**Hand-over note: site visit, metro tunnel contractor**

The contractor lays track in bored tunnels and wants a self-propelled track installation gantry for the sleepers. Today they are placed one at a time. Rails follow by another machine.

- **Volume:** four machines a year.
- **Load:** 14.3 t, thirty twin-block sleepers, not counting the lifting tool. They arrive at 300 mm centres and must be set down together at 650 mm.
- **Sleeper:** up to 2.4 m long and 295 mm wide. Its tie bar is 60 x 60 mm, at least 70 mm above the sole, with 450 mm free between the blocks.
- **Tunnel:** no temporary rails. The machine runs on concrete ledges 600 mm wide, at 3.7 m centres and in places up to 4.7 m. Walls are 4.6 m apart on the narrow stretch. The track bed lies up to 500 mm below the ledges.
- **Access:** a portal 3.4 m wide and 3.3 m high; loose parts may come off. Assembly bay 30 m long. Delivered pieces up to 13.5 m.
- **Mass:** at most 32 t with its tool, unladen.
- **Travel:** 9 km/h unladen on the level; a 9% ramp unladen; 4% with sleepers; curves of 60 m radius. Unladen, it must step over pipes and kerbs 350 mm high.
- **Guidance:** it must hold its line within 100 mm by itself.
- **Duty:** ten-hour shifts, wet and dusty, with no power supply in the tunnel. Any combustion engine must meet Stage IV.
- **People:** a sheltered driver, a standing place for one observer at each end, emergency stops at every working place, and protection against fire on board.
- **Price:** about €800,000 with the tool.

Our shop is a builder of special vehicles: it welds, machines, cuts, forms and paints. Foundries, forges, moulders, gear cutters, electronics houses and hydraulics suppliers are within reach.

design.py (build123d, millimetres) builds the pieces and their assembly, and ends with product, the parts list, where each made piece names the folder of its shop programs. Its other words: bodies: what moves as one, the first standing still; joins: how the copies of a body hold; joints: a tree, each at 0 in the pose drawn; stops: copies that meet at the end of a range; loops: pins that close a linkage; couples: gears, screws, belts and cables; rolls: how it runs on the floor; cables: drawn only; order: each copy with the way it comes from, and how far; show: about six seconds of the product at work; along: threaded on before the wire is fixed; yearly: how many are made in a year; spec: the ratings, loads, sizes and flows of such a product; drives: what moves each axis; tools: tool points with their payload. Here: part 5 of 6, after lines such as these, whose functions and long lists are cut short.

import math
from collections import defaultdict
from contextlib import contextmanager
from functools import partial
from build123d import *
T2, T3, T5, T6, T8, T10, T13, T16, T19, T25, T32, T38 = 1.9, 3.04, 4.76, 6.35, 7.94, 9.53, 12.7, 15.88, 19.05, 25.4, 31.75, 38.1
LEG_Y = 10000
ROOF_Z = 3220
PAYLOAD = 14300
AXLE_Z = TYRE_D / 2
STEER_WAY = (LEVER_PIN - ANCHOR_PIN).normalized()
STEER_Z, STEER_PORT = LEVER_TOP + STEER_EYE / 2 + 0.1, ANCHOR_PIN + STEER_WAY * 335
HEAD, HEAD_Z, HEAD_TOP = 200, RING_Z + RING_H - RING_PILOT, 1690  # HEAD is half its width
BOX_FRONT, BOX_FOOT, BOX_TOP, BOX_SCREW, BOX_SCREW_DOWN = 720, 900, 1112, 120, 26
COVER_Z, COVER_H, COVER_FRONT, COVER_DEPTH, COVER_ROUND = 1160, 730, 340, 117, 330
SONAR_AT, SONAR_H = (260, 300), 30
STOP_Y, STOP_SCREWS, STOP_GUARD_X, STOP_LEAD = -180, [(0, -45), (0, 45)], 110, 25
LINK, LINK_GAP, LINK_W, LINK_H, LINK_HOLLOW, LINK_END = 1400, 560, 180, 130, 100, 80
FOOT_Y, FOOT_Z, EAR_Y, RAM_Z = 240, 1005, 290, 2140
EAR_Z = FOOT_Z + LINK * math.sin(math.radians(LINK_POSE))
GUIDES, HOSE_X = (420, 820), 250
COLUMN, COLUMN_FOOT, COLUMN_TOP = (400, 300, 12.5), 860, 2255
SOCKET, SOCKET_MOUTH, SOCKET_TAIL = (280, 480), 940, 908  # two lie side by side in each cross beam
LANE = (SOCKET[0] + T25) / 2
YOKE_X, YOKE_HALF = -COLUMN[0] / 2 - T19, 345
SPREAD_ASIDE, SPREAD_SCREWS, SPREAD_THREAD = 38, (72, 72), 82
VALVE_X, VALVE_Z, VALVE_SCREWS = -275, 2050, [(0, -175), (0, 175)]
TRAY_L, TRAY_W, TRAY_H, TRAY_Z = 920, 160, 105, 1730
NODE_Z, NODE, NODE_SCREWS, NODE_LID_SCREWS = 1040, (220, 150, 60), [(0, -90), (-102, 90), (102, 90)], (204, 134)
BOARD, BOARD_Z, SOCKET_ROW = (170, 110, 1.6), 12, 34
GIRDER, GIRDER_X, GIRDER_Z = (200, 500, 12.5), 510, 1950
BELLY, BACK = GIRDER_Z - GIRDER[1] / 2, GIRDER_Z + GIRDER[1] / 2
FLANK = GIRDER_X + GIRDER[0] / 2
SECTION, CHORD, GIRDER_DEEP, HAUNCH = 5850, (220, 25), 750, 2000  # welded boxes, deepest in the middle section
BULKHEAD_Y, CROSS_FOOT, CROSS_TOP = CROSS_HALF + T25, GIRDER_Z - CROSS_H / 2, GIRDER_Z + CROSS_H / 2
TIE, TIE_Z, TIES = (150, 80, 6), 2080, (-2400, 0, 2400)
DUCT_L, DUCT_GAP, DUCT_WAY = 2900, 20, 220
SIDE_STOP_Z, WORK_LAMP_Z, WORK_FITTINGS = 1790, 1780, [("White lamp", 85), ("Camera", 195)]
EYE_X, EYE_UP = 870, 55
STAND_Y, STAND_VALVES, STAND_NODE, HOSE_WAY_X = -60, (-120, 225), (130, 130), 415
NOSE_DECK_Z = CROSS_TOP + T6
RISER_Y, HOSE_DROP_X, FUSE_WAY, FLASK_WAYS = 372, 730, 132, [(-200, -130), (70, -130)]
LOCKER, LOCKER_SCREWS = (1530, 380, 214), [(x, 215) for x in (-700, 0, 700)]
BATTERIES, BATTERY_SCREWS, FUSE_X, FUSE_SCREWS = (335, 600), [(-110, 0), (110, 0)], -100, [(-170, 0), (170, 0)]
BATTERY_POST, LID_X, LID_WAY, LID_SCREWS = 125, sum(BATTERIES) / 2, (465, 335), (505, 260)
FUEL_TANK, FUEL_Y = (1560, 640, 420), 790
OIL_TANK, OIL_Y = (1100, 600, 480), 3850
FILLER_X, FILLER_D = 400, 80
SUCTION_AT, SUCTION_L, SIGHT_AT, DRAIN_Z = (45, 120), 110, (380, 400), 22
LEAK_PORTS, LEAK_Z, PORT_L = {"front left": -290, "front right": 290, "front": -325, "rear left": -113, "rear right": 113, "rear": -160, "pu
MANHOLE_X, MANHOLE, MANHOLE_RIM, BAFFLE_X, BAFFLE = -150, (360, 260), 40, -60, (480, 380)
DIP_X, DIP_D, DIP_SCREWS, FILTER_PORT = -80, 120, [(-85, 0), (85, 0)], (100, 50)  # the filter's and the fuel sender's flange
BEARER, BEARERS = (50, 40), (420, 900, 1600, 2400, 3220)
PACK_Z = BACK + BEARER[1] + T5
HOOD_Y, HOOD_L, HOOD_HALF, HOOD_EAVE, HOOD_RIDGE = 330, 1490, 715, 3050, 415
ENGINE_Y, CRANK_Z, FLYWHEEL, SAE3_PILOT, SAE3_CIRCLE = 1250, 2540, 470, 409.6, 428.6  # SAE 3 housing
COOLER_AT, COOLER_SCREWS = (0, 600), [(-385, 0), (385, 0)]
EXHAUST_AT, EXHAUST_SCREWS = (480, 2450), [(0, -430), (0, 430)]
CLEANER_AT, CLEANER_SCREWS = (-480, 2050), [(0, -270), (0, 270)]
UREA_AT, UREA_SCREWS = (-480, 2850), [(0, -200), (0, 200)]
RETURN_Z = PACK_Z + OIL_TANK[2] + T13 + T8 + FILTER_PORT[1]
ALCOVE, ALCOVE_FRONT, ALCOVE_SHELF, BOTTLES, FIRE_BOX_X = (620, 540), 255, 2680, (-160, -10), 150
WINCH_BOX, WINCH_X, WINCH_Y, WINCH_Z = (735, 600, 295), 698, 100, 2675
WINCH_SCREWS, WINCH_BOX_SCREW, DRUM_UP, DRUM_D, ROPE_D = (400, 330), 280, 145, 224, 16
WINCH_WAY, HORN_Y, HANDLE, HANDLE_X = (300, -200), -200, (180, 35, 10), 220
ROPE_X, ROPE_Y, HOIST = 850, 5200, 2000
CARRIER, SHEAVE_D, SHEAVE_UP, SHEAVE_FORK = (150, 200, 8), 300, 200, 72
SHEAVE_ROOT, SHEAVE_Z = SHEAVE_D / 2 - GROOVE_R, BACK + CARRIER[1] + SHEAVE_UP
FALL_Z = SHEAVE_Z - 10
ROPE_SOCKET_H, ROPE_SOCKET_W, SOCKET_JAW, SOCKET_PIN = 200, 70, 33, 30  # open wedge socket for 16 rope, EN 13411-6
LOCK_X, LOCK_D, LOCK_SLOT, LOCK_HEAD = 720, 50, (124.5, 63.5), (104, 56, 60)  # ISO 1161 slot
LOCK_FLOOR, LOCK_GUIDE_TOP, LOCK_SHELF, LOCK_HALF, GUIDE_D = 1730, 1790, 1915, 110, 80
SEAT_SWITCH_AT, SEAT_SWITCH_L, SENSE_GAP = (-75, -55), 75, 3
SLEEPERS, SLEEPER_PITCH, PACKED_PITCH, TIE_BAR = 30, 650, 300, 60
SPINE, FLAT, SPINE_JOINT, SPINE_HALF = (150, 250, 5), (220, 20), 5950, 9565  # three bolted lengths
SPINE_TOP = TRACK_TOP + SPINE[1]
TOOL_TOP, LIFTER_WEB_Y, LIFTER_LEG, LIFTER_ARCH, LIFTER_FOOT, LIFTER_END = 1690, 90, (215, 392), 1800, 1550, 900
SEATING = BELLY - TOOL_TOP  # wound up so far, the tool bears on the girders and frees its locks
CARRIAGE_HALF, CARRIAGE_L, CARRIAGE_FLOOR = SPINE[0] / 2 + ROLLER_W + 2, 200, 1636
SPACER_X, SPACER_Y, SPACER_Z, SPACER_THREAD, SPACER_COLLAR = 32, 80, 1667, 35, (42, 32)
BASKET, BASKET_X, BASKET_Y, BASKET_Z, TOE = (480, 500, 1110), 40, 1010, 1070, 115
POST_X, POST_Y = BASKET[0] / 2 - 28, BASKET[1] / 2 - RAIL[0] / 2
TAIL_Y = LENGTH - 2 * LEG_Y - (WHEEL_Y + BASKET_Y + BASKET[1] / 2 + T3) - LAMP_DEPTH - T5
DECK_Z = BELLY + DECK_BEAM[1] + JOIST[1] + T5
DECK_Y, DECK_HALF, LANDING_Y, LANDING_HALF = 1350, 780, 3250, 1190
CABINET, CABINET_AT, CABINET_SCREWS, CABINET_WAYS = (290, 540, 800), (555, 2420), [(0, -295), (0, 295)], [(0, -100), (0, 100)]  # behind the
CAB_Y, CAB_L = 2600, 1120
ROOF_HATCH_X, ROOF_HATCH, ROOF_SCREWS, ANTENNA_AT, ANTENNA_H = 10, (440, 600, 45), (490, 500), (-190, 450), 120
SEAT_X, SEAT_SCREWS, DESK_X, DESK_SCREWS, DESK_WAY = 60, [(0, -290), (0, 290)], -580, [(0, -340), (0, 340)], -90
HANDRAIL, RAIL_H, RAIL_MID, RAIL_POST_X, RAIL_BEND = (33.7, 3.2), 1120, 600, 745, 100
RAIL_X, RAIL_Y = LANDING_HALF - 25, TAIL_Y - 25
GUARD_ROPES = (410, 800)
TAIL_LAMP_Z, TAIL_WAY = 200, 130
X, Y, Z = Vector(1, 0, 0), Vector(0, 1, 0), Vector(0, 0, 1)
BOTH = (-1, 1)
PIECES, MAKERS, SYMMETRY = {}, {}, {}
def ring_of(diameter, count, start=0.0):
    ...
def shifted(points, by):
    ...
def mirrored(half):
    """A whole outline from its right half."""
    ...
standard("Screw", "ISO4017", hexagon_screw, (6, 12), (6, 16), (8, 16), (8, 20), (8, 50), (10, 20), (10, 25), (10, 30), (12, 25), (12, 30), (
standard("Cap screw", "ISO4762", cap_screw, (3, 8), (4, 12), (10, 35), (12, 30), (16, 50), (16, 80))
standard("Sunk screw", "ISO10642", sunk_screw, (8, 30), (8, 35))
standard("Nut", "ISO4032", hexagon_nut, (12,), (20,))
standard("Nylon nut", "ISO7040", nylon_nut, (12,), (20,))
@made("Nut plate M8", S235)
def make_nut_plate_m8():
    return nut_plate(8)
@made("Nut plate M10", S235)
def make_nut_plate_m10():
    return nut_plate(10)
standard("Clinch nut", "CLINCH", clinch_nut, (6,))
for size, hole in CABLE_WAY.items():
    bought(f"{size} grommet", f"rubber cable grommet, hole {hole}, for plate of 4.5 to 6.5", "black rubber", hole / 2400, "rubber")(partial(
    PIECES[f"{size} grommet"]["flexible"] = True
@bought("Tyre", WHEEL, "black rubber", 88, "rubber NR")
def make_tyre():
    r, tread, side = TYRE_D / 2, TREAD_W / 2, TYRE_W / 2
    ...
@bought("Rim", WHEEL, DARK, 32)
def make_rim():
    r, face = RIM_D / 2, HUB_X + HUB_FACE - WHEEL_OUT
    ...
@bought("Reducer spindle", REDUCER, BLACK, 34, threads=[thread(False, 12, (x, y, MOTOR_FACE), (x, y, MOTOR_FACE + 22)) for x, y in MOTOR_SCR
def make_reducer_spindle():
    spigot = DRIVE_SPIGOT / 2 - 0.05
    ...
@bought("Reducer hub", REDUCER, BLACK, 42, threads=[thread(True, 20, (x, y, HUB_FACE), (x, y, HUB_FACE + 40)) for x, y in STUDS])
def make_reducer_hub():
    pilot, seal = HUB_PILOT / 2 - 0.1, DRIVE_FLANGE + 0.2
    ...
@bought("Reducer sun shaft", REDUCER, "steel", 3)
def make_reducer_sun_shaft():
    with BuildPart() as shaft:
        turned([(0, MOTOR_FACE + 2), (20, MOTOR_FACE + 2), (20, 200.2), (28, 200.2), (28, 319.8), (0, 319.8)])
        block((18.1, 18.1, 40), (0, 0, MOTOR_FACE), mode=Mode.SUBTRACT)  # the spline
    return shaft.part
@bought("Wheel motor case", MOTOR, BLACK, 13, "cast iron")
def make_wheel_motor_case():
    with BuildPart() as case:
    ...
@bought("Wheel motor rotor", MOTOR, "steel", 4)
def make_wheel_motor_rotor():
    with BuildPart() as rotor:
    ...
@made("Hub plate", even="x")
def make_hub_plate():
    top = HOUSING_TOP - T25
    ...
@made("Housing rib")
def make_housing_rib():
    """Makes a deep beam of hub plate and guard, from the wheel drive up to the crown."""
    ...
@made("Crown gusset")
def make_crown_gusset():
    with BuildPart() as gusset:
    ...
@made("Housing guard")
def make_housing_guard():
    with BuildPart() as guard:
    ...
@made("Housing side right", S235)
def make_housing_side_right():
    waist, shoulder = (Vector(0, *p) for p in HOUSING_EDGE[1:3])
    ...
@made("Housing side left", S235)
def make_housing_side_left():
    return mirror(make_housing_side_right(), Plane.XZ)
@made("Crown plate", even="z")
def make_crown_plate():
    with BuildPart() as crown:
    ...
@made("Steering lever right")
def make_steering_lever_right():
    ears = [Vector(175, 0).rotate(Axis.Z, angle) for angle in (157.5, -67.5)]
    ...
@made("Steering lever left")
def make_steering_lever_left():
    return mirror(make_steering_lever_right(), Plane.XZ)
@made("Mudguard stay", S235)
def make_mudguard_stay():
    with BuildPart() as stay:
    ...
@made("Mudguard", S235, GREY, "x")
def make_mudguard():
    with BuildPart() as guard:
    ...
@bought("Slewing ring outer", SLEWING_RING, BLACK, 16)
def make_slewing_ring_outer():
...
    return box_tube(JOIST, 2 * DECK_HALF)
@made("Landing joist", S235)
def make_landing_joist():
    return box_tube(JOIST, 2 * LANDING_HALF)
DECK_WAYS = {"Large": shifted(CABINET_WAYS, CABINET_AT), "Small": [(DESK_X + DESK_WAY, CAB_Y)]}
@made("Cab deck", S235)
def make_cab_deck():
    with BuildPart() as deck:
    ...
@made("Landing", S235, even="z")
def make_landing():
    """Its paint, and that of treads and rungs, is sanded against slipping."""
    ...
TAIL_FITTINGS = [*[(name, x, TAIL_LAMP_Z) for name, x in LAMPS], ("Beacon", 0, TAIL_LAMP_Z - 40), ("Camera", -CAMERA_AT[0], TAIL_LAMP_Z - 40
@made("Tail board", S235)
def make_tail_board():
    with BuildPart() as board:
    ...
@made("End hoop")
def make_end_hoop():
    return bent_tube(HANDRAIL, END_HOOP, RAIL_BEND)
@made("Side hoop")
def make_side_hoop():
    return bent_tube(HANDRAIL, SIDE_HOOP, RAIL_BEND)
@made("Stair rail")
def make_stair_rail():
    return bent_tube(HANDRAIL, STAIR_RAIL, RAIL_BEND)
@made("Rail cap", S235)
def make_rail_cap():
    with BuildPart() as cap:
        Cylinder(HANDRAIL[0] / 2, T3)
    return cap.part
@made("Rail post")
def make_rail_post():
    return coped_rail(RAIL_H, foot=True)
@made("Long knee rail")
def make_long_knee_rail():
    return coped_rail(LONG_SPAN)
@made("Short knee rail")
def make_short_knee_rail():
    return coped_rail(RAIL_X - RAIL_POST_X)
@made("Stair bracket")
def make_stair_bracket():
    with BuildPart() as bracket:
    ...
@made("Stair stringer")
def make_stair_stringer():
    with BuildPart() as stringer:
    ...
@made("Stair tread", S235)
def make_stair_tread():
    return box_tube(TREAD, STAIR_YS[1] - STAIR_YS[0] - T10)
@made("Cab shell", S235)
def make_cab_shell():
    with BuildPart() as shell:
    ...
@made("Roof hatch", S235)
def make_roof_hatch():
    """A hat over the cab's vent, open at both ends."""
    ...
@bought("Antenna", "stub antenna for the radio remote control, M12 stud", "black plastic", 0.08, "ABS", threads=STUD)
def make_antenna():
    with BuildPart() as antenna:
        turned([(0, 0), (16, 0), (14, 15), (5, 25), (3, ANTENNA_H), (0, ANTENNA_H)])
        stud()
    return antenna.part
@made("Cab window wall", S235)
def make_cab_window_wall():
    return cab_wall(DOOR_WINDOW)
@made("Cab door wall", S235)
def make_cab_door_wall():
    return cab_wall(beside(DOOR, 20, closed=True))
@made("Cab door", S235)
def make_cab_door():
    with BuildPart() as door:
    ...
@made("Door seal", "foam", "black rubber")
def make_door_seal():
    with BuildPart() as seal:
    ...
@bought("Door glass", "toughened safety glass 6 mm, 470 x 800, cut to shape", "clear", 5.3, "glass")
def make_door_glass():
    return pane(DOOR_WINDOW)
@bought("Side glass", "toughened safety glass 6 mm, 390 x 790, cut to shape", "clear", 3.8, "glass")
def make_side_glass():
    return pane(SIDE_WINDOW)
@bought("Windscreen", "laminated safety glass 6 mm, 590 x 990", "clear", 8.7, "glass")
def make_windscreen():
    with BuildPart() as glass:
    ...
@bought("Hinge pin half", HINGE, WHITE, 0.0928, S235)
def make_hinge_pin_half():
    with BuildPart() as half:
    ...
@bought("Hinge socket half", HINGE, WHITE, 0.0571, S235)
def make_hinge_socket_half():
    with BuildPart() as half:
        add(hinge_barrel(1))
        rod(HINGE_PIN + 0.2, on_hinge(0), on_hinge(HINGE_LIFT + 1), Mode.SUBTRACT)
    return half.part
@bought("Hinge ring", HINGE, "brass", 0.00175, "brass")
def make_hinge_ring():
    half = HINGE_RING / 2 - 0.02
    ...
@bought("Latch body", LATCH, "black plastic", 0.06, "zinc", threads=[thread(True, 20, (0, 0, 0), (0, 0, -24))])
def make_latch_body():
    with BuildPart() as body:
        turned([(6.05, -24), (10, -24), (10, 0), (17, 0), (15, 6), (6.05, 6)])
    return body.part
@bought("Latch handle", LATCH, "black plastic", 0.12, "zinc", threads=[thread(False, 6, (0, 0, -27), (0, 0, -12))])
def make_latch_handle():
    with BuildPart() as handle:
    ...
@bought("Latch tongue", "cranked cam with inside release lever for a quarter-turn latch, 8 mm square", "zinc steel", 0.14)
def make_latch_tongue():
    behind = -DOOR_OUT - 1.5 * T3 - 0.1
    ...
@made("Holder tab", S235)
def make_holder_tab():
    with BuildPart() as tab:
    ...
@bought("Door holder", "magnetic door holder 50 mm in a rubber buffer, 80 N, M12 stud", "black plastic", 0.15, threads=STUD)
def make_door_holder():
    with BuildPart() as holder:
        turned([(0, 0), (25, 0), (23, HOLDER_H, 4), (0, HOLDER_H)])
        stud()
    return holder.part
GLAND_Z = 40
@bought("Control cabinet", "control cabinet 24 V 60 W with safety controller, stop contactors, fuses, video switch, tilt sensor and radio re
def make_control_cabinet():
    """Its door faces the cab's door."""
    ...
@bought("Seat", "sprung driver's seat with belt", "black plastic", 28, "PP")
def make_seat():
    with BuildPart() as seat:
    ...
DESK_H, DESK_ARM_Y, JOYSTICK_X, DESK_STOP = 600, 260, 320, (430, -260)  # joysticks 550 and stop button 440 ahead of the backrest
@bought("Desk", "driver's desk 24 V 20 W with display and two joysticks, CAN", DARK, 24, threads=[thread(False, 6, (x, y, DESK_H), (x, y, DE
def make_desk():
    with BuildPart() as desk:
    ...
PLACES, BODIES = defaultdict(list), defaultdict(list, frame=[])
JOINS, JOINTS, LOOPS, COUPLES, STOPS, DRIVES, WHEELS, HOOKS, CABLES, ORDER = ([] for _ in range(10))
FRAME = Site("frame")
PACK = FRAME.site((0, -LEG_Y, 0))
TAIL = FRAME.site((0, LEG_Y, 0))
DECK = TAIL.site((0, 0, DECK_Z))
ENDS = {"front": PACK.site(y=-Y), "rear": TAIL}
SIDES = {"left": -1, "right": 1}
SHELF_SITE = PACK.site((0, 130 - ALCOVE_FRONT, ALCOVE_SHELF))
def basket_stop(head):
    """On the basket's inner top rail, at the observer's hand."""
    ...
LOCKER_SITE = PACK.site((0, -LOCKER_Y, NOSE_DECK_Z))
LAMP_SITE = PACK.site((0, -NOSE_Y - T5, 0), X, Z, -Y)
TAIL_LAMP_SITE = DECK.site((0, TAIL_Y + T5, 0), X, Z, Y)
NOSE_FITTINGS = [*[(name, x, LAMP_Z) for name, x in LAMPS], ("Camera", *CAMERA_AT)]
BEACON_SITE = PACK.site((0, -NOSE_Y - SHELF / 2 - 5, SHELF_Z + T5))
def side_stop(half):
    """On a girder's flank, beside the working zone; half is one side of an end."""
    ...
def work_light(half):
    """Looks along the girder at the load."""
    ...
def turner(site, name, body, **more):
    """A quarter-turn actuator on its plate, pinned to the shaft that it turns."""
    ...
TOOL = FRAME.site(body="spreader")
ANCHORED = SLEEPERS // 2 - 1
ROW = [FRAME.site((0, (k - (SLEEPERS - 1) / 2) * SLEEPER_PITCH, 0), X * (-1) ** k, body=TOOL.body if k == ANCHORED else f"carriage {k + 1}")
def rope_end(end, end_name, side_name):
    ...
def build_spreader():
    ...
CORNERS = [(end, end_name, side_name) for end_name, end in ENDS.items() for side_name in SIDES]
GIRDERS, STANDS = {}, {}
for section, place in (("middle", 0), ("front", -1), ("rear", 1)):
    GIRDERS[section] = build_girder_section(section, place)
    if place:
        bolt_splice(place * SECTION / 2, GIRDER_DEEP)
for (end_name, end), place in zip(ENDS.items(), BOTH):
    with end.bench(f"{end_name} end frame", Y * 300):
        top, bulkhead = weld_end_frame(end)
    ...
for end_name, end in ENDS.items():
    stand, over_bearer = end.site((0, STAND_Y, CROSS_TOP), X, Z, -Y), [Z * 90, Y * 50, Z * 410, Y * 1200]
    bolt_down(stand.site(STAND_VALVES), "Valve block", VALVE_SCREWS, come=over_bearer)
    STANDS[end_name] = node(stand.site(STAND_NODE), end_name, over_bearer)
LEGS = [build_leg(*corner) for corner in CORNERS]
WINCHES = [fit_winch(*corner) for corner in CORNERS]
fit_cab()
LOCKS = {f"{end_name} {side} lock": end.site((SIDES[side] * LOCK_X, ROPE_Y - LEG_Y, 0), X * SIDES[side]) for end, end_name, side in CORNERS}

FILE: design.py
for number, seat in enumerate(LOCKS.values(), 1):
    seat.put("Lock guide", (0, 0, LOCK_FLOOR + T19), [Z * 40, X * 300], z=-Z, press=f"Lock floor-{number}")
    seat.put("Seat switch", (*SEAT_SWITCH_AT, BELLY + SENSE_GAP), [Z * 60, Y * -10, X * 300])
    seat.site(body=list(LOCKS)[number - 1]).put("Lock nut", (0, 0, LOCK_GUIDE_TOP), X * 300)
build_spreader()
for lock, seat in LOCKS.items():
    seat.site(body=lock).put("Twist lock", (0, 0, LOCK_Z), Z * -400)
    turner(seat.site((0, 0, LOCK_SHELF)), lock, lock, axis=Z, range=[0, 90])
UNLOCKED = dict.fromkeys(LOCKS, 90)
ROPE_PER_DEGREE = math.radians(DRUM_D / 2)
for (end, end_name, side), (_, drum) in zip(CORNERS, WINCHES):
    corner, fall = f"{end_name} {side}", rope_end(end, end_name, side)
    fall.site(Z * (FALL_Z - TOOL_TOP)).joint(f"{corner} rope", "cord", FRAME, -Z, range=[-SEATING, HOIST], after=UNLOCKED)
    COUPLES.append({"follows": f"{corner} rope", "drive": f"{corner} winch", "ratio": ROPE_PER_DEGREE, "drum": drum})
# The spreader hangs on the four sockets' bolts; the controller keeps the four drums in step by their encoders
first, *others = (rope_end(*corner).site(Z * EYE_UP) for corner in CORNERS)
first.site(body=TOOL.body).joint("spreader", "hinge", first, X)
for bolt in others:
    bolt.loop(TOOL, (0, 0, 0), X)
for k, site in enumerate(ROW):
    HOOKS.append({"on": next(name for name in BODIES[f"carriage {k + 1} grips"] if name.startswith("Grip shaft")), "at": site.at(0, 0, GRIP_Z), "payload_kg": PAYLOAD / SLEEPERS})


# ---------------------------------------------------------------- Ropes, hoses and cables

# Hose fittings, clamps, cable grips, rubber edging, spiral guards and cable ties aren't drawn
HOSE, LEAD, PIPE = "black rubber", "black plastic", "steel"


def lay(d, finish, *spots, radius=None):
    """A line through these corners, each rounded to four diameters."""
    points = [point for _, point in spots]
    runs = [b - a for a, b in zip(points, points[1:])]
    through = [[*spots[0], runs[0].normalized()]]
    for k, ((body, corner), before, after) in enumerate(zip(spots[1:], runs, runs[1:])):
        room = min(before.length * (0.95 if k == 0 else 0.49), after.length * (0.95 if k == len(runs) - 2 else 0.49))
        back = min((radius or 4 * d) * math.tan(math.radians(before.get_angle(after)) / 2), room)
        a, b = before.normalized(), after.normalized()
        through += [[body, corner - a * back, a], [body, corner + b * back, b]] if back > 2 else [[body, corner, (a + b).normalized()]]
    CABLES.append({"d": d, "finish": finish, "through": [*through, [*spots[-1], runs[-1].normalized()]]})


def along(site, *points):
    return [site.spot(point) for point in points]


def plug(board, entry):
    """From a socket on a node's board out through its entry."""
    x = NODE_ENTRIES[entry] * (1 if board.hand == "right" else -1)
    return along(board, (x, SOCKET_ROW, BOARD_Z + BOARD[2]), (x, SOCKET_ROW, 42), (x, NODE[1] / 2 + 50, 42))


def route_ropes():
    for end, end_name, side in CORNERS:
        line = end.site((SIDES[side] * ROPE_X, 0, 0))
        drop = ROPE_Y - LEG_Y
        drum, top = (0, WINCH_Y, WINCH_Z + DRUM_UP + DRUM_D / 2), SHEAVE_Z + SHEAVE_D / 2
        way = along(line, drum, (0, drop + 600, top), (0, drop, top), (0, drop, FALL_Z))
        lay(ROPE_D, PIPE, *way, radius=SHEAVE_D / 2)
        lay(ROPE_D, PIPE, way[-1], rope_end(end, end_name, side).spot(0, 0, ROPE_SOCKET_H))  # the fall
    for x, z in mirrored([(RAIL_X, z) for z in GUARD_ROPES]):  # across the head of each stair; their snap hooks aren't drawn
        lay(8, PIPE, *along(DECK, (x, LANDING_Y + 30 + HANDRAIL[0] / 2, z), (x, RAIL_Y - HANDRAIL[0] / 2, z)))


def route_arm(leg, board, k, upper, barrel, head, steerer, carrier):
    """From the leg's valve block and board to one wheel."""
    side, over = leg.site(y=Y * k), COLUMN_TOP + 60

    def from_block(port, y):
        top = (VALVE_X - 60 + 15 * port, YOKE_HALF + 70 + 25 * k)
        return [*along(leg, (*top, VALVE_Z + 150), (*top, over)), side.spot(-100, y, over)]

    def span(lane, x=HOSE_X):
        return [side.spot(x, FOOT_Y + 60, FOOT_Z + LINK_GAP - lane), *[upper.spot(x, y, -lane) for y in GUIDES], head.spot(x, 20 - EAR_Y, EAR_Z + LINK_GAP - lane)]

    def down_column(port, lane):
        y = 140 - 21 * port
        return [*from_block(port, y), *along(side, (HOSE_X, y, over), (HOSE_X, y, FOOT_Z + LINK_GAP - lane)), *span(lane)]

    def to_motor(lane, x, y, port_x, out=HOSE_X):
        z = EAR_Z + LINK_GAP - lane
        return [*along(head, (out, y, z), (x, y, z)), *along(carrier, (x, y, 860), (port_x, y, 860), (port_x, y, AXLE_Z + 78))]

    def to_steering(lane, off, out=HOSE_X):
        port = STEER_PORT + STEER_WAY * off
        return [*along(head, (out, 60, EAR_Z + LINK_GAP - lane), (out, 275 + off, 1250), (120, 275 + off, 1250), (port.X, port.Y, 1250)), head.site(body=steerer.body).spot(port + Z * (STEER_Z + 65))]

    # Travel A and B, drain, brake release, speed shift
    for port, (d, lane, x, y, port_x) in enumerate([(25, 135, 20, -32, -240), (25, 175, 20, 32, -240), (16, 210, -25, 0, -200), (12, 240, -35, -35, -195), (12, 268, -35, 35, -195)]):
        lay(d, HOSE, *down_column(port, lane), *to_motor(lane, x, y, port_x))
    for port, lane, off in ((5, 298, -22), (6, 328, 22)):
        lay(14, HOSE, *down_column(port, lane), *to_steering(lane, off))
    for port, y in ((7, -28), (8, 28)):
        lay(18, HOSE, *from_block(port, 0)[:2], side.spot(y, 60, over + 30), *along(barrel, (112, y, 220), (112, y, 330)))
    first = 5 + 3 * (k > 0)
    rise = lambda x: along(side, (x, 8, NODE_Z + 320), (x, 8, over))
    lay(6, LEAD, *plug(board, first), *rise(HOSE_X - 30), side.spot(0, 8, over), *along(barrel, (112, 0, 220), (112, 0, 330)))  # lift stroke
    lay(6, LEAD, *plug(board, first + 1), *span(360, HOSE_X - 12), *to_steering(360, 0, HOSE_X - 12))  # steering stroke
    lay(6, LEAD, *plug(board, first + 2), *span(360, HOSE_X + 12), *to_motor(360, 55, 0, -255, HOSE_X + 12))  # wheel speed
    stop_y, stop_z, lane_z = BOX_FRONT + STOP_Y, BOX_TOP + T3 + STOP_LEAD, EAR_Z + LINK_GAP - 385
    to_stop = along(head, (HOSE_X, 60, lane_z), (HOSE_X, 280, 1210), (160, 280, 1210), (160, stop_y, stop_z), (34, stop_y, stop_z))
    lay(5, LEAD, *plug(board, 3), *span(385, HOSE_X - 12), *to_stop)
    if k > 0:
        to_sonar = along(head, (HOSE_X, 100, lane_z), (HOSE_X, SONAR_AT[0], COVER_Z + SONAR_AT[1]), (HEAD + COVER_DEPTH + T3 - 22, SONAR_AT[0], COVER_Z + SONAR_AT[1]))
        lay(6, LEAD, *plug(board, 4), *span(385, HOSE_X + 12), *to_sonar)


PUMP_Y, LINE_Z, DUCT_Z = ENGINE_Y + FLYWHEEL, PACK_Z + 35, TIE_Z + TIE[1] / 2 + 16
FEEDS = [(25, 364, 190), (25, 390, 470), (18, 412, 700), (25, 434, 770), (22, 458, None)]  # travel A and B, work pressure, return, case drain: size, lane, pump port
TANK_WALL_Y = OIL_Y - OIL_TANK[1] / 2


def from_pump(side, port):
    """Out of a pump's flank."""
    return along(PACK, (side * 120, PUMP_Y + port, CRANK_Z), (side * 250, PUMP_Y + port, CRANK_Z))


def forward(side, x, z=LINE_Z):
    """Past the engine to the front cross beam."""
    return along(PACK, (side * 330, PUMP_Y + 60, z + 130), (side * x, PUMP_Y - 150, z + 130), (side * x, ENGINE_Y - 100, z))


def duct_end(x, lane, z=LINE_Z, duct=DUCT_Z):
    """Out of the duct and up to the rear cross beam."""
    return along(TAIL, (lane, -1000, duct), (lane, -750, z), (x, -400, z))


def rearward(x, lane, z=LINE_Z, duct=DUCT_Z):
    """Down through the deck and along the duct."""
    return [*along(PACK, (lane, 2850, CRANK_Z - 100), (lane, 2850, duct)), *duct_end(x, lane, z, duct)]


def from_tank(name, z):
    """A case drain has a port of its own in the oil tank."""
    x = LEAK_PORTS[name]
    return along(PACK, (x, TANK_WALL_Y - PORT_L, PACK_Z + LEAK_Z), (x, TANK_WALL_Y - 130, PACK_Z + LEAK_Z), (x, TANK_WALL_Y - 130, z))


def feed(name, side, x, port, lane, z=LINE_Z):
    """From a pump's port, or without one from the tank, to a cross beam."""
    if name.startswith("front"):
        start = from_pump(side, port) if port else [*from_tank(name, LINE_Z), PACK.spot(LEAK_PORTS[name], PUMP_Y + 400, LINE_Z)]
        return [*start, *forward(side, x, z)]
    if port:
        return [*from_pump(side, port), *rearward(side * x, side * lane, z)]
    return [*from_tank(name, DUCT_Z), *duct_end(side * x, LEAK_PORTS[name], z)]


GLANDS = [iter(shifted(ring_of(62, 15), way)) for way in DECK_WAYS["Large"]]  # in the cabinet's floor: drives round the main feed; lamps, cameras and desk


def from_cabinet(x, z, gland=None):
    """Out of the cabinet's floor, along the deck beam and over the rear cross beam."""
    lane, y = gland or next(GLANDS[0])
    off = min((y - way[1] for way in DECK_WAYS["Large"]), key=abs)
    return along(TAIL, (lane, y, DECK_Z + GLAND_Z), (lane, y, 1760 - off), (lane, 800 - off, 1760 - off), (lane, 800 - off, z), (x, 600, z), (x, 450, z))


def cabinet_to_pack(side, lane, z, gland=None):
    way = [*from_cabinet(side * 290, z, gland), *rearward(side * 290, side * lane, z, DUCT_Z + 32)[::-1]]
    return [*way, PACK.spot(side * 290, 2600, CRANK_Z - 100)]


TRAY_LANES = [TRAY_Y + 59 - 25 * k for k in range(len(FEEDS) + 1)]
DROP_LANES = [BULKHEAD_Y + 92 - 19 * min(k, len(FEEDS) - 1) for k in range(len(FEEDS) + 1)]


def route_leg(end, end_name, side_name, leg, board, arms):
    side = SIDES[side_name]
    half = end.site(x=X * side)

    def across_slide(x, number, z=LINE_Z):
        """Over the cross beam's edge in two rows, and in a loop into the tray."""
        y, drop = TRAY_LANES[number], (HOSE_DROP_X + 30 * (number % 2), DROP_LANES[number])
        loop = along(half, (x, drop[1], z), (*drop, z), (*drop, CROSS_TOP - 40), (drop[0], y, 2040), (290, y, 2040), (290, y, TRAY_Z + 25))
        return [*loop, leg.spot(VALVE_X - 200, y, TRAY_Z + 25)]

    for number, (d, x, port) in enumerate(FEEDS):
        run = feed(f"{end_name} {side_name}", side, x, port, 225 - 28 * number)
        inlet = (VALVE_X + 45 - 45 * (number % 2), DROP_LANES[number] + 45)
        lay(d, HOSE, *run, *across_slide(x, number), *along(leg, (*inlet, TRAY_Z + 25), (*inlet, VALVE_Z - 150)))
    high = LINE_Z + 30
    run = [*cabinet_to_pack(side, 100, high), *forward(side, 468, high)] if end_name == "front" else [*from_cabinet(side * 200, high), TAIL.spot(side * 300, 200, high), TAIL.spot(side * 468, 200, high)]
    y = TRAY_LANES[-1]
    under = along(leg, (VALVE_X + 150, y, TRAY_Z + 25), (VALVE_X + 150, y, TRAY_Z + 160), (VALVE_X + 150, 190, TRAY_Z + 160), (HOSE_X - 25, 190, TRAY_Z + 160), (HOSE_X - 25, 0, NODE_Z + 320))
    lay(11, LEAD, *run, *across_slide(468, len(FEEDS), high), *under, *plug(board, 0)[::-1])
    to_coils = along(leg, (HOSE_X - 25, 0, NODE_Z + 320), (HOSE_X - 25, 0, COLUMN_TOP + 30), (VALVE_X, 0, COLUMN_TOP + 70), (VALVE_X, 450, COLUMN_TOP + 70), (VALVE_X, 450, VALVE_Z + 150))
    for entry in (1, 2):
        lay(9, LEAD, *plug(board, entry), *to_coils)
    for k, arm in arms.items():
        route_arm(leg, board, k, *arm)
    if side < 0:  # the basket's stop button is wired in series with its head's
        head, stop_y, stop_z = arms[1][2], BOX_FRONT + STOP_Y, BOX_TOP + T3 + STOP_LEAD
        post = (BASKET_X - POST_X - 8, BASKET_Y - BASKET[1] / 2 - 6)
        rise = along(head, (-34, stop_y, stop_z), (post[0], stop_y, stop_z), (*post, stop_z), (*post, BASKET_Z + BASKET[2] + T13 + STOP_LEAD))
        lay(5, LEAD, *rise, basket_stop(head).spot(0, 34, STOP_LEAD))

def route_end(end_name, end):
    """The end frame's valve block and board: winches, spread cylinders, locks and the working zone."""
    board, block_x, z = STANDS[end_name], STAND_VALVES[0], CROSS_TOP + STAND_VALVES[1]
    out = lambda side, y, up: end.spot(block_x + side * 75, STAND_Y - y, z + up)
    for number, (d, x, port) in enumerate(FEEDS[2:]):
        y, high = STAND_Y - 30 - 30 * number, LINE_Z + 60
        lay(d, HOSE, *feed(end_name, -1, x, port, 90 - 22 * number, high), *along(end, (-x, y, high), (block_x - 75, y, high)))
    high = LINE_Z + 60
    run = [*cabinet_to_pack(1, 70, high), *forward(1, 400, high)] if end_name == "front" else from_cabinet(400, high)
    lay(11, LEAD, *run, *along(end, (400, STAND_Y - 42, high), (400, STAND_Y - 42, z + 30)), *plug(board, 0)[::-1])
    for entry in (1, 2):
        lay(9, LEAD, *plug(board, entry), out(1, 42, 30))
    for side in BOTH:
        half, lane = end.site(x=X * side), -side * (LANE + SPREAD_ASIDE)
        for d, up, off in ((18, 125, -22), (18, 100, 0), (14, 140, 20)):  # winch A, B and case drain
            x = WINCH_X - WINCH_WAY[0] + off
            lay(d, HOSE, out(side, 45, up), *along(half, (x, WINCH_Y - 205, z + up), (x, WINCH_Y - 205, WINCH_Z + DRUM_UP), (x, WINCH_Y - 75, WINCH_Z + DRUM_UP)))
        cap = SOCKET_MOUTH + 11
        to_base = lambda up, off: along(half, (335, STAND_Y - 90, z + up), (335, lane + off, z + up - 30), (cap, lane + off, CROSS_TOP + 70), (cap, lane + off, GIRDER_Z), (SOCKET_TAIL, lane + off, GIRDER_Z))
        for up, off in ((75, -9), (55, 9)):
            lay(18, HOSE, out(side, 90, up), *to_base(up, off))
        over_block = lambda entry, y: [*plug(board, entry), end.spot(40, STAND_Y - y, z + 165), half.spot(250, STAND_Y - y, z + 165)]
        first = 4 + 3 * (side > 0)
        lay(6, LEAD, *over_block(first, 90), *to_base(165, 0))  # spread stroke
        x, y, top = WINCH_X - WINCH_WAY[0], WINCH_Y - 180, WINCH_Z + DRUM_UP + 45
        lay(6, LEAD, *over_block(first + 1, 30), *along(half, (x, y, z + 165), (x, y, top), (x, WINCH_Y - 60, top)))  # drum encoder and limit switch
        to_duct = lambda lane, y: along(half, (lane, -BULKHEAD_Y - 5, z + 60), (lane, -BULKHEAD_Y - 5, DUCT_Z + 14), (lane, y, DUCT_Z + 14))
        seat, y = half.site((LOCK_X, ROPE_Y - LEG_Y, 0)), ROPE_Y - LEG_Y - 160
        switches = lambda y: along(seat, (0, y, BACK + 55), (0, y, LOCK_SHELF + 85))
        lay(8, LEAD, *plug(board, first + 2), *to_duct(30, y), half.spot(30, y, BACK + 40), seat.spot(0, -160, BACK + 55), *switches(30))  # to the turner's switches, and on from there
        tip = BELLY + SENSE_GAP + SEAT_SWITCH_L
        lay(5, LEAD, *along(seat, (*SEAT_SWITCH_AT, tip), (*SEAT_SWITCH_AT, 1850), (0, -80, 1850), (0, -145, 1850), (0, -145, BACK + 55)), *switches(-30))
        pin = (ROPE_X - LOCK_X - LOAD_PIN_SPAN / 2 - 5, SHEAVE_D / 2, SHEAVE_Z)
        lay(5, LEAD, *along(seat, pin, (0, *pin[1:]), (0, 38, SHEAVE_Z)), *switches(38))
        for lane, off in ((18, -12), (30, 12)):
            y = off - 190
            rise = [half.spot(lane, y + ROPE_Y - LEG_Y, height) for height in (DUCT_Z, BACK + 40)]
            lay(10, HOSE, *from_end_block(end, side * lane), *rise, *along(seat, (0, y, BACK + 40), (0, off, BACK + 40), (0, off, LOCK_SHELF + 85)))
        y, over = TIES[2] - LEG_Y, BELLY + GIRDER_DEEP + 25
        lay(5, LEAD, *plug(board, 3), *to_duct(42, y), *along(half, (42, y, over), (FLANK + T13 + 25, y, over)), side_stop(half).spot(34, 0, 25))
        for number, (_, x) in enumerate(WORK_FITTINGS):
            lane, y, gap = 175 + 10 * number + 20 * (end_name == "front"), SECTION + TIES[2] - LEG_Y + 70 + 10 * number, BACK + BEARER[1] / 2
            run = [*from_cabinet(side * 270, high, next(GLANDS[1])), *duct_end(side * 270, side * lane, high, DUCT_Z + 32)[::-1]]
            over_girder = along(half, (lane, y, DUCT_Z + 32), (lane + 40, y, gap), (FLANK + x, y, gap), (FLANK + x, y, WORK_LAMP_Z))
            lay(7, LEAD, *run, *over_girder, work_light(half).spot(x, 0, -22))


def from_end_block(end, lane):
    """From an end frame's valve block into the duct."""
    x, z = STAND_VALVES[0] + 2 * lane, CROSS_TOP + 35
    return along(end, (x, STAND_Y - 60, z + 40), (x, STAND_Y - 60, z), (x, -BULKHEAD_Y - 6, z), (x, -BULKHEAD_Y - 6, DUCT_Z), (lane, -1000, DUCT_Z))


def route_tool():
    """The spacing cylinders' two hoses from the front, the grips' two and their lead from the rear; from the middle carriage they go from tee to tee."""
    low = GRIP_Z - 60

    def loop(end, lane, x, y):
        # The loop that follows the hoist lies in a drag chain on the spine, which isn't drawn
        middle = end.site((0, -LEG_Y, 0))
        far, lying = DUCT_WAY + 0.6 * HOIST, SPINE_TOP + FLAT[1] + 6
        hanging = along(middle, (lane, DUCT_WAY, DUCT_Z), (lane, DUCT_WAY, TIE_Z), (lane, far, TIE_Z))
        return [*hanging, *along(middle.site(body=TOOL.body), (lane, far, lying), (lane, 600, lying)), *along(TOOL, (lane, y, lying), (x, y, lying), (x, y, low))]

    collar = lambda k, y: along(ROW[k], (SPACER_X, y, low), (SPACER_X, y, SPACER_Z - SPACER_COLLAR[0] / 2))
    for lane, y in ((-6, CARRIAGE_L / 2 + 6), (6, CARRIAGE_L / 2 + 14)):
        lay(8, HOSE, *from_end_block(ENDS["front"], lane), *loop(ENDS["front"], lane, 145, ROW[ANCHORED].origin.Y + y), *collar(ANCHORED, y))
        for k in range(SLEEPERS - 2):
            lay(8, HOSE, *collar(k, y)[::-1], *collar(k + 1, y))
    port = lambda k, x, way: [ROW[k].spot(x * (-1) ** k, way * y, GRIP_Z) for y in (GRIP_BODY[0] / 2, 90)]
    for d, finish, lane in ((8, HOSE, -8), (8, HOSE, 8), (6, LEAD, 0)):
        x, y = 10 * lane, 2 * lane
        start = from_end_block(TAIL, lane) if lane else [*plug(STANDS["rear"], 10), *along(TAIL, (0, -400, CROSS_TOP + 285), (0, -400, DUCT_Z))]
        lay(d, finish, *start, *loop(TAIL, lane, 145, y), TOOL.spot(x, y, low), *port(ANCHORED, x, 1)[::-1])
        for k in range(SLEEPERS - 1):
            lay(d, finish, *port(k, x, 1), ROW[k].spot(x * (-1) ** k, SLEEPER_PITCH / 2, low + 20), *port(k + 1, x, -1)[::-1])


def route_supply():
    """Batteries, engine, cabinet, desk and lamps; fuel, oil, water, air and exhaust."""
    left, right = BATTERIES
    lay(12, LEAD, *along(LOCKER_SITE, (left + 9, BATTERY_POST, 180), (right - 9, BATTERY_POST, 180)))
    for x, y, finish in ((left, -55, "red plastic"), (right, -30, LEAD)):
        lay(12, finish, *along(LOCKER_SITE, (x, 9 - BATTERY_POST, 180), (x, y, 180), (left - 130, y, 180), (FUSE_X + 200, y, 120), (FUSE_X + 150, y, 120)))
    high = LINE_Z + 60
    below = lambda x, y: along(LOCKER_SITE, (FUSE_X + x, 75, 90 + y), (FUSE_X + x, FUSE_WAY + y, 90 + y), (FUSE_X + x, FUSE_WAY + y, y - 90))
    up = lambda x, y, z: along(PACK, (x, y - RISER_Y, NOSE_DECK_Z - 90 - y), (x, y - RISER_Y, z))
    for off, y, to in ((-18, ENGINE_Y + 200, -283), (0, ENGINE_Y - 60, -185)):  # starter with alternator, earth
        x = off + 18 - HOSE_WAY_X
        lay(16, LEAD, *below(off - 6, 22 + off), *up(x, 20, high + 35), *along(PACK, (x, y, high + 35), (x, y, CRANK_Z + 30), (to, y, CRANK_Z + 30)))
    to_cabinet = lambda x, lane, gland=None: [*up(x + 25, 0, high), PACK.spot(x, -200, high), *forward(1, x, high)[::-1], *cabinet_to_pack(1, lane, high + 25, gland)[::-1]]
    lay(22, LEAD, *below(20, 6), *to_cabinet(370, 130, DECK_WAYS["Large"][0]))
    lay(8, LEAD, *below(12, -20), *to_cabinet(392, 150))  # works the relays of lamps and horns
    for number, (name, x, z) in enumerate(NOSE_FITTINGS):
        source = to_cabinet(404, 160)[::-1] if name == "Camera" else below(8 * number - 20, -20)
        lay(7, LEAD, *source, *along(LAMP_SITE, (x, z, -120), (x, z, -22)))
    for side in BOTH:
        box = ENDS["front"].site((side * WINCH_X, WINCH_Y, WINCH_Z), X * side)
        down = (-WINCH_WAY[0], WINCH_WAY[1] - 28)
        way = along(box, (*down, high + 60 - WINCH_Z), (*down, 220), (0, HORN_Y, 220), (0, HORN_Y, WINCH_BOX[2] - 22))
        lay(6, LEAD, *below(-26, 4 * side - 8), *up(side * (HOSE_WAY_X + 26), -8, high + 60), *way)
    lay(7, LEAD, *below(20, -20), *along(BEACON_SITE, (0, 200, -70), (0, 0, -70), (0, 0, -22)))
    under_cabinet = lambda x, y, drop: along(DECK, (x, y, GLAND_Z), (x, y, -drop))
    for (lane, off), (_, x, z) in zip(shifted(ring_of(18, 6), (CABINET_AT[0], 0)), TAIL_FITTINGS):
        y, wall = TAIL_Y - TAIL_WAY + off, TAIL_Y - 40
        way = along(DECK, (lane, y, -80 - off), (lane, y, 50), (lane, wall, 90 + off), (x, wall, 90 + off), (x, wall, z))
        lay(7, LEAD, *under_cabinet(*next(GLANDS[1]), 80 + off), *way, TAIL_LAMP_SITE.spot(x, z, -22))
    lay(12, LEAD, *under_cabinet(*next(GLANDS[1]), 200), *under_cabinet(*DECK_WAYS["Small"][0], 200)[::-1])  # the desk's supply, CAN, video and stop
    roof, (x, y) = ROOF_Z - DECK_Z, shifted([ANTENNA_AT], (0, CAB_Y))[0]
    lay(6, LEAD, *along(DECK, (x, y, roof - 22), (x, y, roof - 50), (280, CABINET_AT[1], roof - 20), (*CABINET_AT, roof - 150), (*CABINET_AT, CABINET[2])))
    stop = DECK.site((DESK_X + DESK_STOP[0], CAB_Y + DESK_STOP[1], DESK_H))
    lay(6, LEAD, *along(stop, (-34, 0, 30), (-70, 0, 30), (-70, 0, 0)))
    lay(10, LEAD, *cabinet_to_pack(-1, 130, high + 25), *along(PACK, (-290, PUMP_Y - 100, CRANK_Z + 150), (-220, ENGINE_Y + 200, CRANK_Z + 250), (-135, ENGINE_Y + 200, CRANK_Z + 250)))  # engine control
    lay(10, LEAD, *cabinet_to_pack(-1, 150, high + 40), *along(PACK, (-200, PUMP_Y + 470, CRANK_Z + 145), (-60, PUMP_Y + 470, CRANK_Z + 145)))  # pump control
    filler = NOSE_DECK_Z + T5 + FUEL_TANK[2] + 20
    for off in (-8, 8):  # fuel, to and fro
        x = FILLER_X + 30 + off
        way = along(PACK, (FILLER_X + off, FILLER_D / 2 - FUEL_Y, filler), (x, -440, filler), (x, -440, high + 15), (x, ENGINE_Y, high + 15), (x, ENGINE_Y, CRANK_Z), (185, ENGINE_Y, CRANK_Z))
        lay(12, HOSE, *way)
    lay(6, LEAD, *along(PACK, (-135, ENGINE_Y + 280, CRANK_Z + 250), (-280, ENGINE_Y + 280, CRANK_Z + 250), (-280, 2850, CRANK_Z + 250), (-280, 2850, PACK_Z + 340), (UREA_AT[0] + 130, 2850, PACK_Z + 340)))  # urea dosing
    x, z = SUCTION_AT
    lay(62, HOSE, *along(PACK, (x, TANK_WALL_Y - SUCTION_L, PACK_Z + z), (x, 3150, PACK_Z + z), (x, 2750, CRANK_Z), (x, PUMP_Y + 830, CRANK_Z)))  # oil, suction
    to_filter = [(MANHOLE_X + DIP_X, y, RETURN_Z) for y in (3150, OIL_Y - FILTER_PORT[0])]
    lay(62, HOSE, *along(PACK, (-x, PUMP_Y + 830, CRANK_Z), (-x, 2750, CRANK_Z), *to_filter))  # oil, return
    lay(22, HOSE, *from_tank("pumps", LINE_Z), *along(PACK, (LEAK_PORTS["pumps"], 2600, LINE_Z), (0, PUMP_Y + 470, LINE_Z), (0, PUMP_Y + 470, CRANK_Z - 115)))
    for number in range(4):  # oil cooler and fan, to and fro
        x, z = 460 + 22 * number, high + 110 + 22 * number
        lay(18, HOSE, *from_pump(-1, 380 + 20 * number), *along(PACK, (-x, PUMP_Y, z), (-x, 1000, z), (-338, 850, z), (-338, COOLER_AT[1] + 80, z)))
    core = COOLER_AT[1] + 80
    lay(40, HOSE, *along(PACK, (0, core, PACK_Z + 756), (0, ENGINE_Y - 340, PACK_Z + 756)))  # coolant, to and fro
    lay(40, HOSE, *along(PACK, (300, core, PACK_Z + 110), (300, 810, PACK_Z + 110), (300, 810, CRANK_Z + 220), (300, 980, CRANK_Z + 220), (135, 980, CRANK_Z + 220)))
    turbo = CRANK_Z + 400
    for side, x, y in ((1, 255, ENGINE_Y + 20), (-1, -170, ENGINE_Y - 120)):  # charge air, to and fro
        lay(60, HOSE, *along(PACK, (x, y, turbo), (x, 1000, turbo), (side * 300, 850, PACK_Z + 720), (side * 300, core, PACK_Z + 720)))
    over_engine = [(x, ENGINE_Y + 110, turbo + 190) for x in (-330, 255)]
    lay(90, HOSE, *along(PACK, (CLEANER_AT[0], CLEANER_AT[1] - 230, PACK_Z + 560), (CLEANER_AT[0], 1550, PACK_Z + 560), *over_engine, (255, ENGINE_Y + 110, turbo + 85)))
    lay(80, PIPE, *along(PACK, (255, ENGINE_Y + 200, turbo), (255, 1600, turbo), (EXHAUST_AT[0], 1920, PACK_Z + 520), (EXHAUST_AT[0], EXHAUST_AT[1] - 390, PACK_Z + 520)))
    lay(100, PIPE, *along(PACK, (EXHAUST_AT[0], EXHAUST_AT[1] + 390, PACK_Z + 520), (EXHAUST_AT[0], 3470, PACK_Z + 520), (EXHAUST_AT[0], 3470, HOOD_EAVE + 50)), radius=150)
    lay(8, HOSE, *along(PACK, (UREA_AT[0] + 130, 2750, PACK_Z + 340), (-250, 2750, PACK_Z + 340), (-150, 2750, PACK_Z + 520), (EXHAUST_AT[0] - 160, 2750, PACK_Z + 520)))
    for k, x, (to, y) in zip(BOTH, (-125, 25), FLASK_WAYS):  # the accumulator's pressure and drain hoses hang over the locker and go to the front valve block
        front, lane, z = -LOCKER[1] / 2 - 45, 10 * k - HOSE_WAY_X, high + 80 + 12 * k
        over = along(LOCKER_SITE, (x, -65, LOCKER[2] + 90), (x, front, LOCKER[2] + 130), (to, front, 70), (to, y, 70), (to, y, -130))
        lay(18, HOSE, *over, *up(lane, -12, z), *along(PACK, (lane, 120, z), (STAND_VALVES[0] - 75, 120, z)))
    for k, x in zip(BOTH, BOTTLES):  # each bottle sprays over the engine; the release opens one after the other
        z = ALCOVE_SHELF + 430
        lay(10, PIPE, *along(SHELF_SITE, (x, 0, 385), (x, 0, 430)), *along(PACK, (50 * k, 1000, z), (50 * k, 1000, CRANK_Z + 540)))
    lay(6, HOSE, *along(SHELF_SITE, (FIRE_BOX_X, 0, 300), (FIRE_BOX_X, 0, 370), (BOTTLES[1] + 16, 0, 370)))
    lay(6, HOSE, *along(SHELF_SITE, (BOTTLES[1] - 16, 0, 370), (BOTTLES[0] + 16, 0, 370)))


route_ropes()
for corner, leg_parts in zip(CORNERS, LEGS):
    route_leg(*corner, *leg_parts)
for end_name, end in ENDS.items():
    route_end(end_name, end)
route_tool()
route_supply()

def copies(piece):
    shape = MAKERS[piece]()
    return [place * shape for place in PLACES[piece]]


if __name__ == "__main__":
    assembly = Compound(children=[
        *copies("Screw M6x12"),  # Screw M6x12
        *copies("Screw M6x16"),  # Screw M6x16
        *copies("Screw M8x16"),  # Screw M8x16
        *copies("Screw M8x20"),  # Screw M8x20
        *copies("Screw M8x50"),  # Screw M8x50
        *copies("Screw M10x20"),  # Screw M10x20
        *copies("Screw M10x25"),  # Screw M10x25
        *copies("Screw M10x30"),  # Screw M10x30
        *copies("Screw M12x25"),  # Screw M12x25
        *copies("Screw M12x30"),  # Screw M12x30
        *copies("Screw M12x50"),  # Screw M12x50
        *copies("Screw M16x35"),  # Screw M16x35
        *copies("Screw M20x60"),  # Screw M20x60
        *copies("Screw M20x100"),  # Screw M20x100
        *copies("Cap screw M3x8"),  # Cap screw M3x8
        *copies("Cap screw M4x12"),  # Cap screw M4x12
        *copies("Cap screw M10x35"),  # Cap screw M10x35
        *copies("Cap screw M12x30"),  # Cap screw M12x30
        *copies("Cap screw M16x50"),  # Cap screw M16x50
        *copies("Cap screw M16x80"),  # Cap screw M16x80
        *copies("Sunk screw M8x30"),  # Sunk screw M8x30
        *copies("Sunk screw M8x35"),  # Sunk screw M8x35
        *copies("Nut M12"),  # Nut M12
        *copies("Nut M20"),  # Nut M20
        *copies("Nylon nut M12"),  # Nylon nut M12
        *copies("Nylon nut M20"),  # Nylon nut M20
        *copies("Nut plate M8"),  # Nut plate M8
        *copies("Nut plate M10"),  # Nut plate M10
        *copies("Clinch nut M6"),  # Clinch nut M6
        *copies("Large grommet"),  # Large grommet
        *copies("Small grommet"),  # Small grommet
        *copies("Tyre"),  # Tyre
        *copies("Rim"),  # Rim
        *copies("Reducer spindle"),  # Reducer spindle
        *copies("Reducer hub"),  # Reducer hub
        *copies("Reducer sun shaft"),  # Reducer sun shaft
        *copies("Wheel motor case"),  # Wheel motor case
        *copies("Wheel motor rotor"),  # Wheel motor rotor
        *copies("Hub plate"),  # Hub plate
        *copies("Housing rib"),  # Housing rib
        *copies("Crown gusset"),  # Crown gusset
        *copies("Housing guard"),  # Housing guard
        *copies("Housing side right"),  # Housing side right
        *copies("Housing side left"),  # Housing side left
        *copies("Crown plate"),  # Crown plate
        *copies("Steering lever right"),  # Steering lever right
        *copies("Steering lever left"),  # Steering lever left
        *copies("Mudguard stay"),  # Mudguard stay
        *copies("Mudguard"),  # Mudguard
        *copies("Slewing ring outer"),  # Slewing ring outer
        *copies("Slewing ring inner"),  # Slewing ring inner
        *copies("Head base"),  # Head base
        *copies("Head shell right"),  # Head shell right
        *copies("Head shell left"),  # Head shell left
        *copies("Head side"),  # Head side
        *copies("Head back"),  # Head back
        *copies("Head top"),  # Head top
        *copies("Head ear"),  # Head ear
        *copies("Lifting eye"),  # Lifting eye
        *copies("Head hatch"),  # Head hatch
        *copies("Steering box"),  # Steering box
        *copies("Steering box cheek"),  # Steering box cheek
        *copies("Steering box lid"),  # Steering box lid
        *copies("Stop guard"),  # Stop guard
        *copies("Steering anchor"),  # Steering anchor
        *copies("Steering pin"),  # Steering pin
        *copies("Circlip"),  # Circlip
        *copies("Hose cover face"),  # Hose cover face
        *copies("Hose cover band"),  # Hose cover band
        *copies("Cover post"),  # Cover post
        *copies("Ultrasonic sensor"),  # Ultrasonic sensor
        *copies("Stop station"),  # Stop station
        *copies("Stop button"),  # Stop button
        *copies("Link side"),  # Link side
        *copies("Link flange"),  # Link flange
        *copies("Link boss"),  # Link boss
        *copies("Pivot bush"),  # Pivot bush
        *copies("Grease nipple"),  # Grease nipple
        *copies("Pivot pin"),  # Pivot pin
        *copies("Rod pin"),  # Rod pin
        *copies("Keeper"),  # Keeper
        *copies("Ram lug"),  # Ram lug
        *copies("Hose guide"),  # Hose guide
        *copies("Lift barrel"),  # Lift barrel
        *copies("Lift rod"),  # Lift rod
        *copies("Steering barrel"),  # Steering barrel
        *copies("Steering rod"),  # Steering rod
        *copies("Spread barrel"),  # Spread barrel
        *copies("Spread rod"),  # Spread rod
        *copies("Rod nut"),  # Rod nut
        *copies("Column"),  # Column
        *copies("Column cap"),  # Column cap
        *copies("Column lug"),  # Column lug
        *copies("Yoke plate"),  # Yoke plate
        *copies("Rod seat"),  # Rod seat
        *copies("Beam web"),  # Beam web
        *copies("Window frame"),  # Window frame
        *copies("Beam flange"),  # Beam flange
        *copies("Strip backing"),  # Strip backing
        *copies("Beam diaphragm"),  # Beam diaphragm
        *copies("Wear strip"),  # Wear strip
        *copies("Strip shim"),  # Strip shim
        *copies("Wear pad"),  # Wear pad
        *copies("Mouth pad"),  # Mouth pad
        *copies("Pad shim"),  # Pad shim
        *copies("Pad stop"),  # Pad stop
        *copies("Pad keeper"),  # Pad keeper
        *copies("Valve plate"),  # Valve plate
        *copies("Hose tray"),  # Hose tray
        *copies("Valve block"),  # Valve block
        *copies("Node box"),  # Node box
        *copies("Node lid"),  # Node lid
        *copies("Node board"),  # Node board
        *copies("Basket floor"),  # Basket floor
        *copies("Basket toe board"),  # Basket toe board
        *copies("Basket post"),  # Basket post
        *copies("Basket top rail"),  # Basket top rail
        *copies("Basket cross rail"),  # Basket cross rail
        *copies("Basket side rail"),  # Basket side rail
        *copies("Basket upper mullion"),  # Basket upper mullion
        *copies("Basket lower mullion"),  # Basket lower mullion
        *copies("Basket flange"),  # Basket flange
        *copies("Basket arm"),  # Basket arm
        *copies("Basket brace"),  # Basket brace
        *copies("Ladder stile"),  # Ladder stile
        *copies("Ladder rung"),  # Ladder rung
        *copies("Ladder stirrup"),  # Ladder stirrup
        *copies("Girder chord"),  # Girder chord
        *copies("Level chord"),  # Level chord
        *copies("Haunch chord"),  # Haunch chord
        *copies("Deep web"),  # Deep web
        *copies("Level web"),  # Level web
        *copies("Haunch web"),  # Haunch web
        *copies("Deep diaphragm"),  # Deep diaphragm
        *copies("Girder diaphragm"),  # Girder diaphragm
        *copies("Girder stub"),  # Girder stub
        *copies("Splice flange"),  # Splice flange
        *copies("Deep splice flange"),  # Deep splice flange
        *copies("Splice bolt"),  # Splice bolt
        *copies("Splice nut"),  # Splice nut
        *copies("Girder tie"),  # Girder tie
        *copies("Pipe duct"),  # Pipe duct
        *copies("Stop pad"),  # Stop pad
        *copies("Lamp bracket"),  # Lamp bracket
        *copies("Cross flange"),  # Cross flange
        *copies("Cross sole"),  # Cross sole
        *copies("Cross web"),  # Cross web
        *copies("Socket cap"),  # Socket cap
        *copies("Bulkhead"),  # Bulkhead
        *copies("Valve stand"),  # Valve stand
        *copies("Lashing eye"),  # Lashing eye
        *copies("Nose web"),  # Nose web
        *copies("Nose flange"),  # Nose flange
        *copies("Nose tie"),  # Nose tie
        *copies("Nose deck"),  # Nose deck
        *copies("Lamp panel"),  # Lamp panel
        *copies("Red lamp"),  # Red lamp
        *copies("White lamp"),  # White lamp
        *copies("Beacon"),  # Beacon
        *copies("Camera"),  # Camera
        *copies("Locker"),  # Locker
        *copies("Locker lid"),  # Locker lid
        *copies("Locker end"),  # Locker end
        *copies("Battery"),  # Battery
        *copies("Fuse box"),  # Fuse box
        *copies("Accumulator"),  # Accumulator
        *copies("Fuel tank floor"),  # Fuel tank floor
        *copies("Fuel tank shell"),  # Fuel tank shell
        *copies("Fuel tank end"),  # Fuel tank end
        *copies("Oil tank floor"),  # Oil tank floor
        *copies("Oil tank shell"),  # Oil tank shell
        *copies("Oil tank end"),  # Oil tank end
        *copies("Tank baffle"),  # Tank baffle
        *copies("Manhole frame"),  # Manhole frame
        *copies("Manhole cover"),  # Manhole cover
        *copies("Return filter"),  # Return filter
        *copies("Fuel gauge"),  # Fuel gauge
        *copies("Tank filler"),  # Tank filler
        *copies("Tank port"),  # Tank port
        *copies("Suction cock"),  # Suction cock
        *copies("Drain cock"),  # Drain cock
        *copies("Sight glass"),  # Sight glass
        *copies("Deck bearer"),  # Deck bearer
        *copies("Engine bearer"),  # Engine bearer
        *copies("Tank bearer"),  # Tank bearer
        *copies("Pack deck"),  # Pack deck
        *copies("Engine mount"),  # Engine mount
        *copies("Engine"),  # Engine
        *copies("Pump set"),  # Pump set
        *copies("Cooler"),  # Cooler
        *copies("Exhaust unit"),  # Exhaust unit
        *copies("Air cleaner"),  # Air cleaner
        *copies("Urea tank"),  # Urea tank
        *copies("Hood"),  # Hood
        *copies("Intake hood"),  # Intake hood
        *copies("Air wall"),  # Air wall
        *copies("Hood panel"),  # Hood panel
        *copies("Hood front"),  # Hood front
        *copies("Hood back"),  # Hood back
        *copies("Gable hatch"),  # Gable hatch
        *copies("Alcove"),  # Alcove
        *copies("Alcove roof"),  # Alcove roof
        *copies("Alcove shelf"),  # Alcove shelf
        *copies("Fire bottle"),  # Fire bottle
        *copies("Fire release"),  # Fire release
        *copies("Winch pedestal"),  # Winch pedestal
        *copies("Winch rib"),  # Winch rib
        *copies("Winch bed"),  # Winch bed
        *copies("Winch cover"),  # Winch cover
        *copies("Horn cover"),  # Horn cover
        *copies("Horn"),  # Horn
        *copies("Cover handle"),  # Cover handle
        *copies("Winch cover end"),  # Winch cover end
        *copies("Winch frame"),  # Winch frame
        *copies("Winch drum"),  # Winch drum
        *copies("Carrier beam"),  # Carrier beam
        *copies("Sheave cheek"),  # Sheave cheek
        *copies("Rope guard"),  # Rope guard
        *copies("Sheave"),  # Sheave
        *copies("Load pin"),  # Load pin
        *copies("Rope eye"),  # Rope eye
        *copies("Rope socket"),  # Rope socket
        *copies("Socket bolt"),  # Socket bolt
        *copies("Tool guide"),  # Tool guide
        *copies("Lock cheek"),  # Lock cheek
        *copies("Lock floor"),  # Lock floor
        *copies("Lock shelf"),  # Lock shelf
        *copies("Seat switch"),  # Seat switch
        *copies("Lock guide"),  # Lock guide
        *copies("Twist lock"),  # Twist lock
        *copies("Lock nut"),  # Lock nut
        *copies("Turner case"),  # Turner case
        *copies("Turner shaft"),  # Turner shaft
        *copies("Cross pin"),  # Cross pin
        *copies("Track"),  # Track
        *copies("End track"),  # End track
        *copies("Spine back"),  # Spine back
        *copies("Spine"),  # Spine
        *copies("Spine spacer"),  # Spine spacer
        *copies("Spine stub"),  # Spine stub
        *copies("Spine end"),  # Spine end
        *copies("Spine flange"),  # Spine flange
        *copies("Lifter web"),  # Lifter web
        *copies("Lifter top"),  # Lifter top
        *copies("Row anchor"),  # Row anchor
        *copies("Carriage"),  # Carriage
        *copies("Track roller"),  # Track roller
        *copies("Carriage plate"),  # Carriage plate
        *copies("Spacing barrel"),  # Spacing barrel
        *copies("Spacing rod"),  # Spacing rod
        *copies("Barrel nut"),  # Barrel nut
        *copies("Grip case"),  # Grip case
        *copies("Grip shaft"),  # Grip shaft
        *copies("Grip hook"),  # Grip hook
        *copies("Deck gusset"),  # Deck gusset
        *copies("Deck beam"),  # Deck beam
        *copies("Deck beam cap"),  # Deck beam cap
        *copies("Deck joist"),  # Deck joist
        *copies("Landing joist"),  # Landing joist
        *copies("Cab deck"),  # Cab deck
        *copies("Landing"),  # Landing
        *copies("Tail board"),  # Tail board
        *copies("End hoop"),  # End hoop
        *copies("Side hoop"),  # Side hoop
        *copies("Stair rail"),  # Stair rail
        *copies("Rail cap"),  # Rail cap
        *copies("Rail post"),  # Rail post
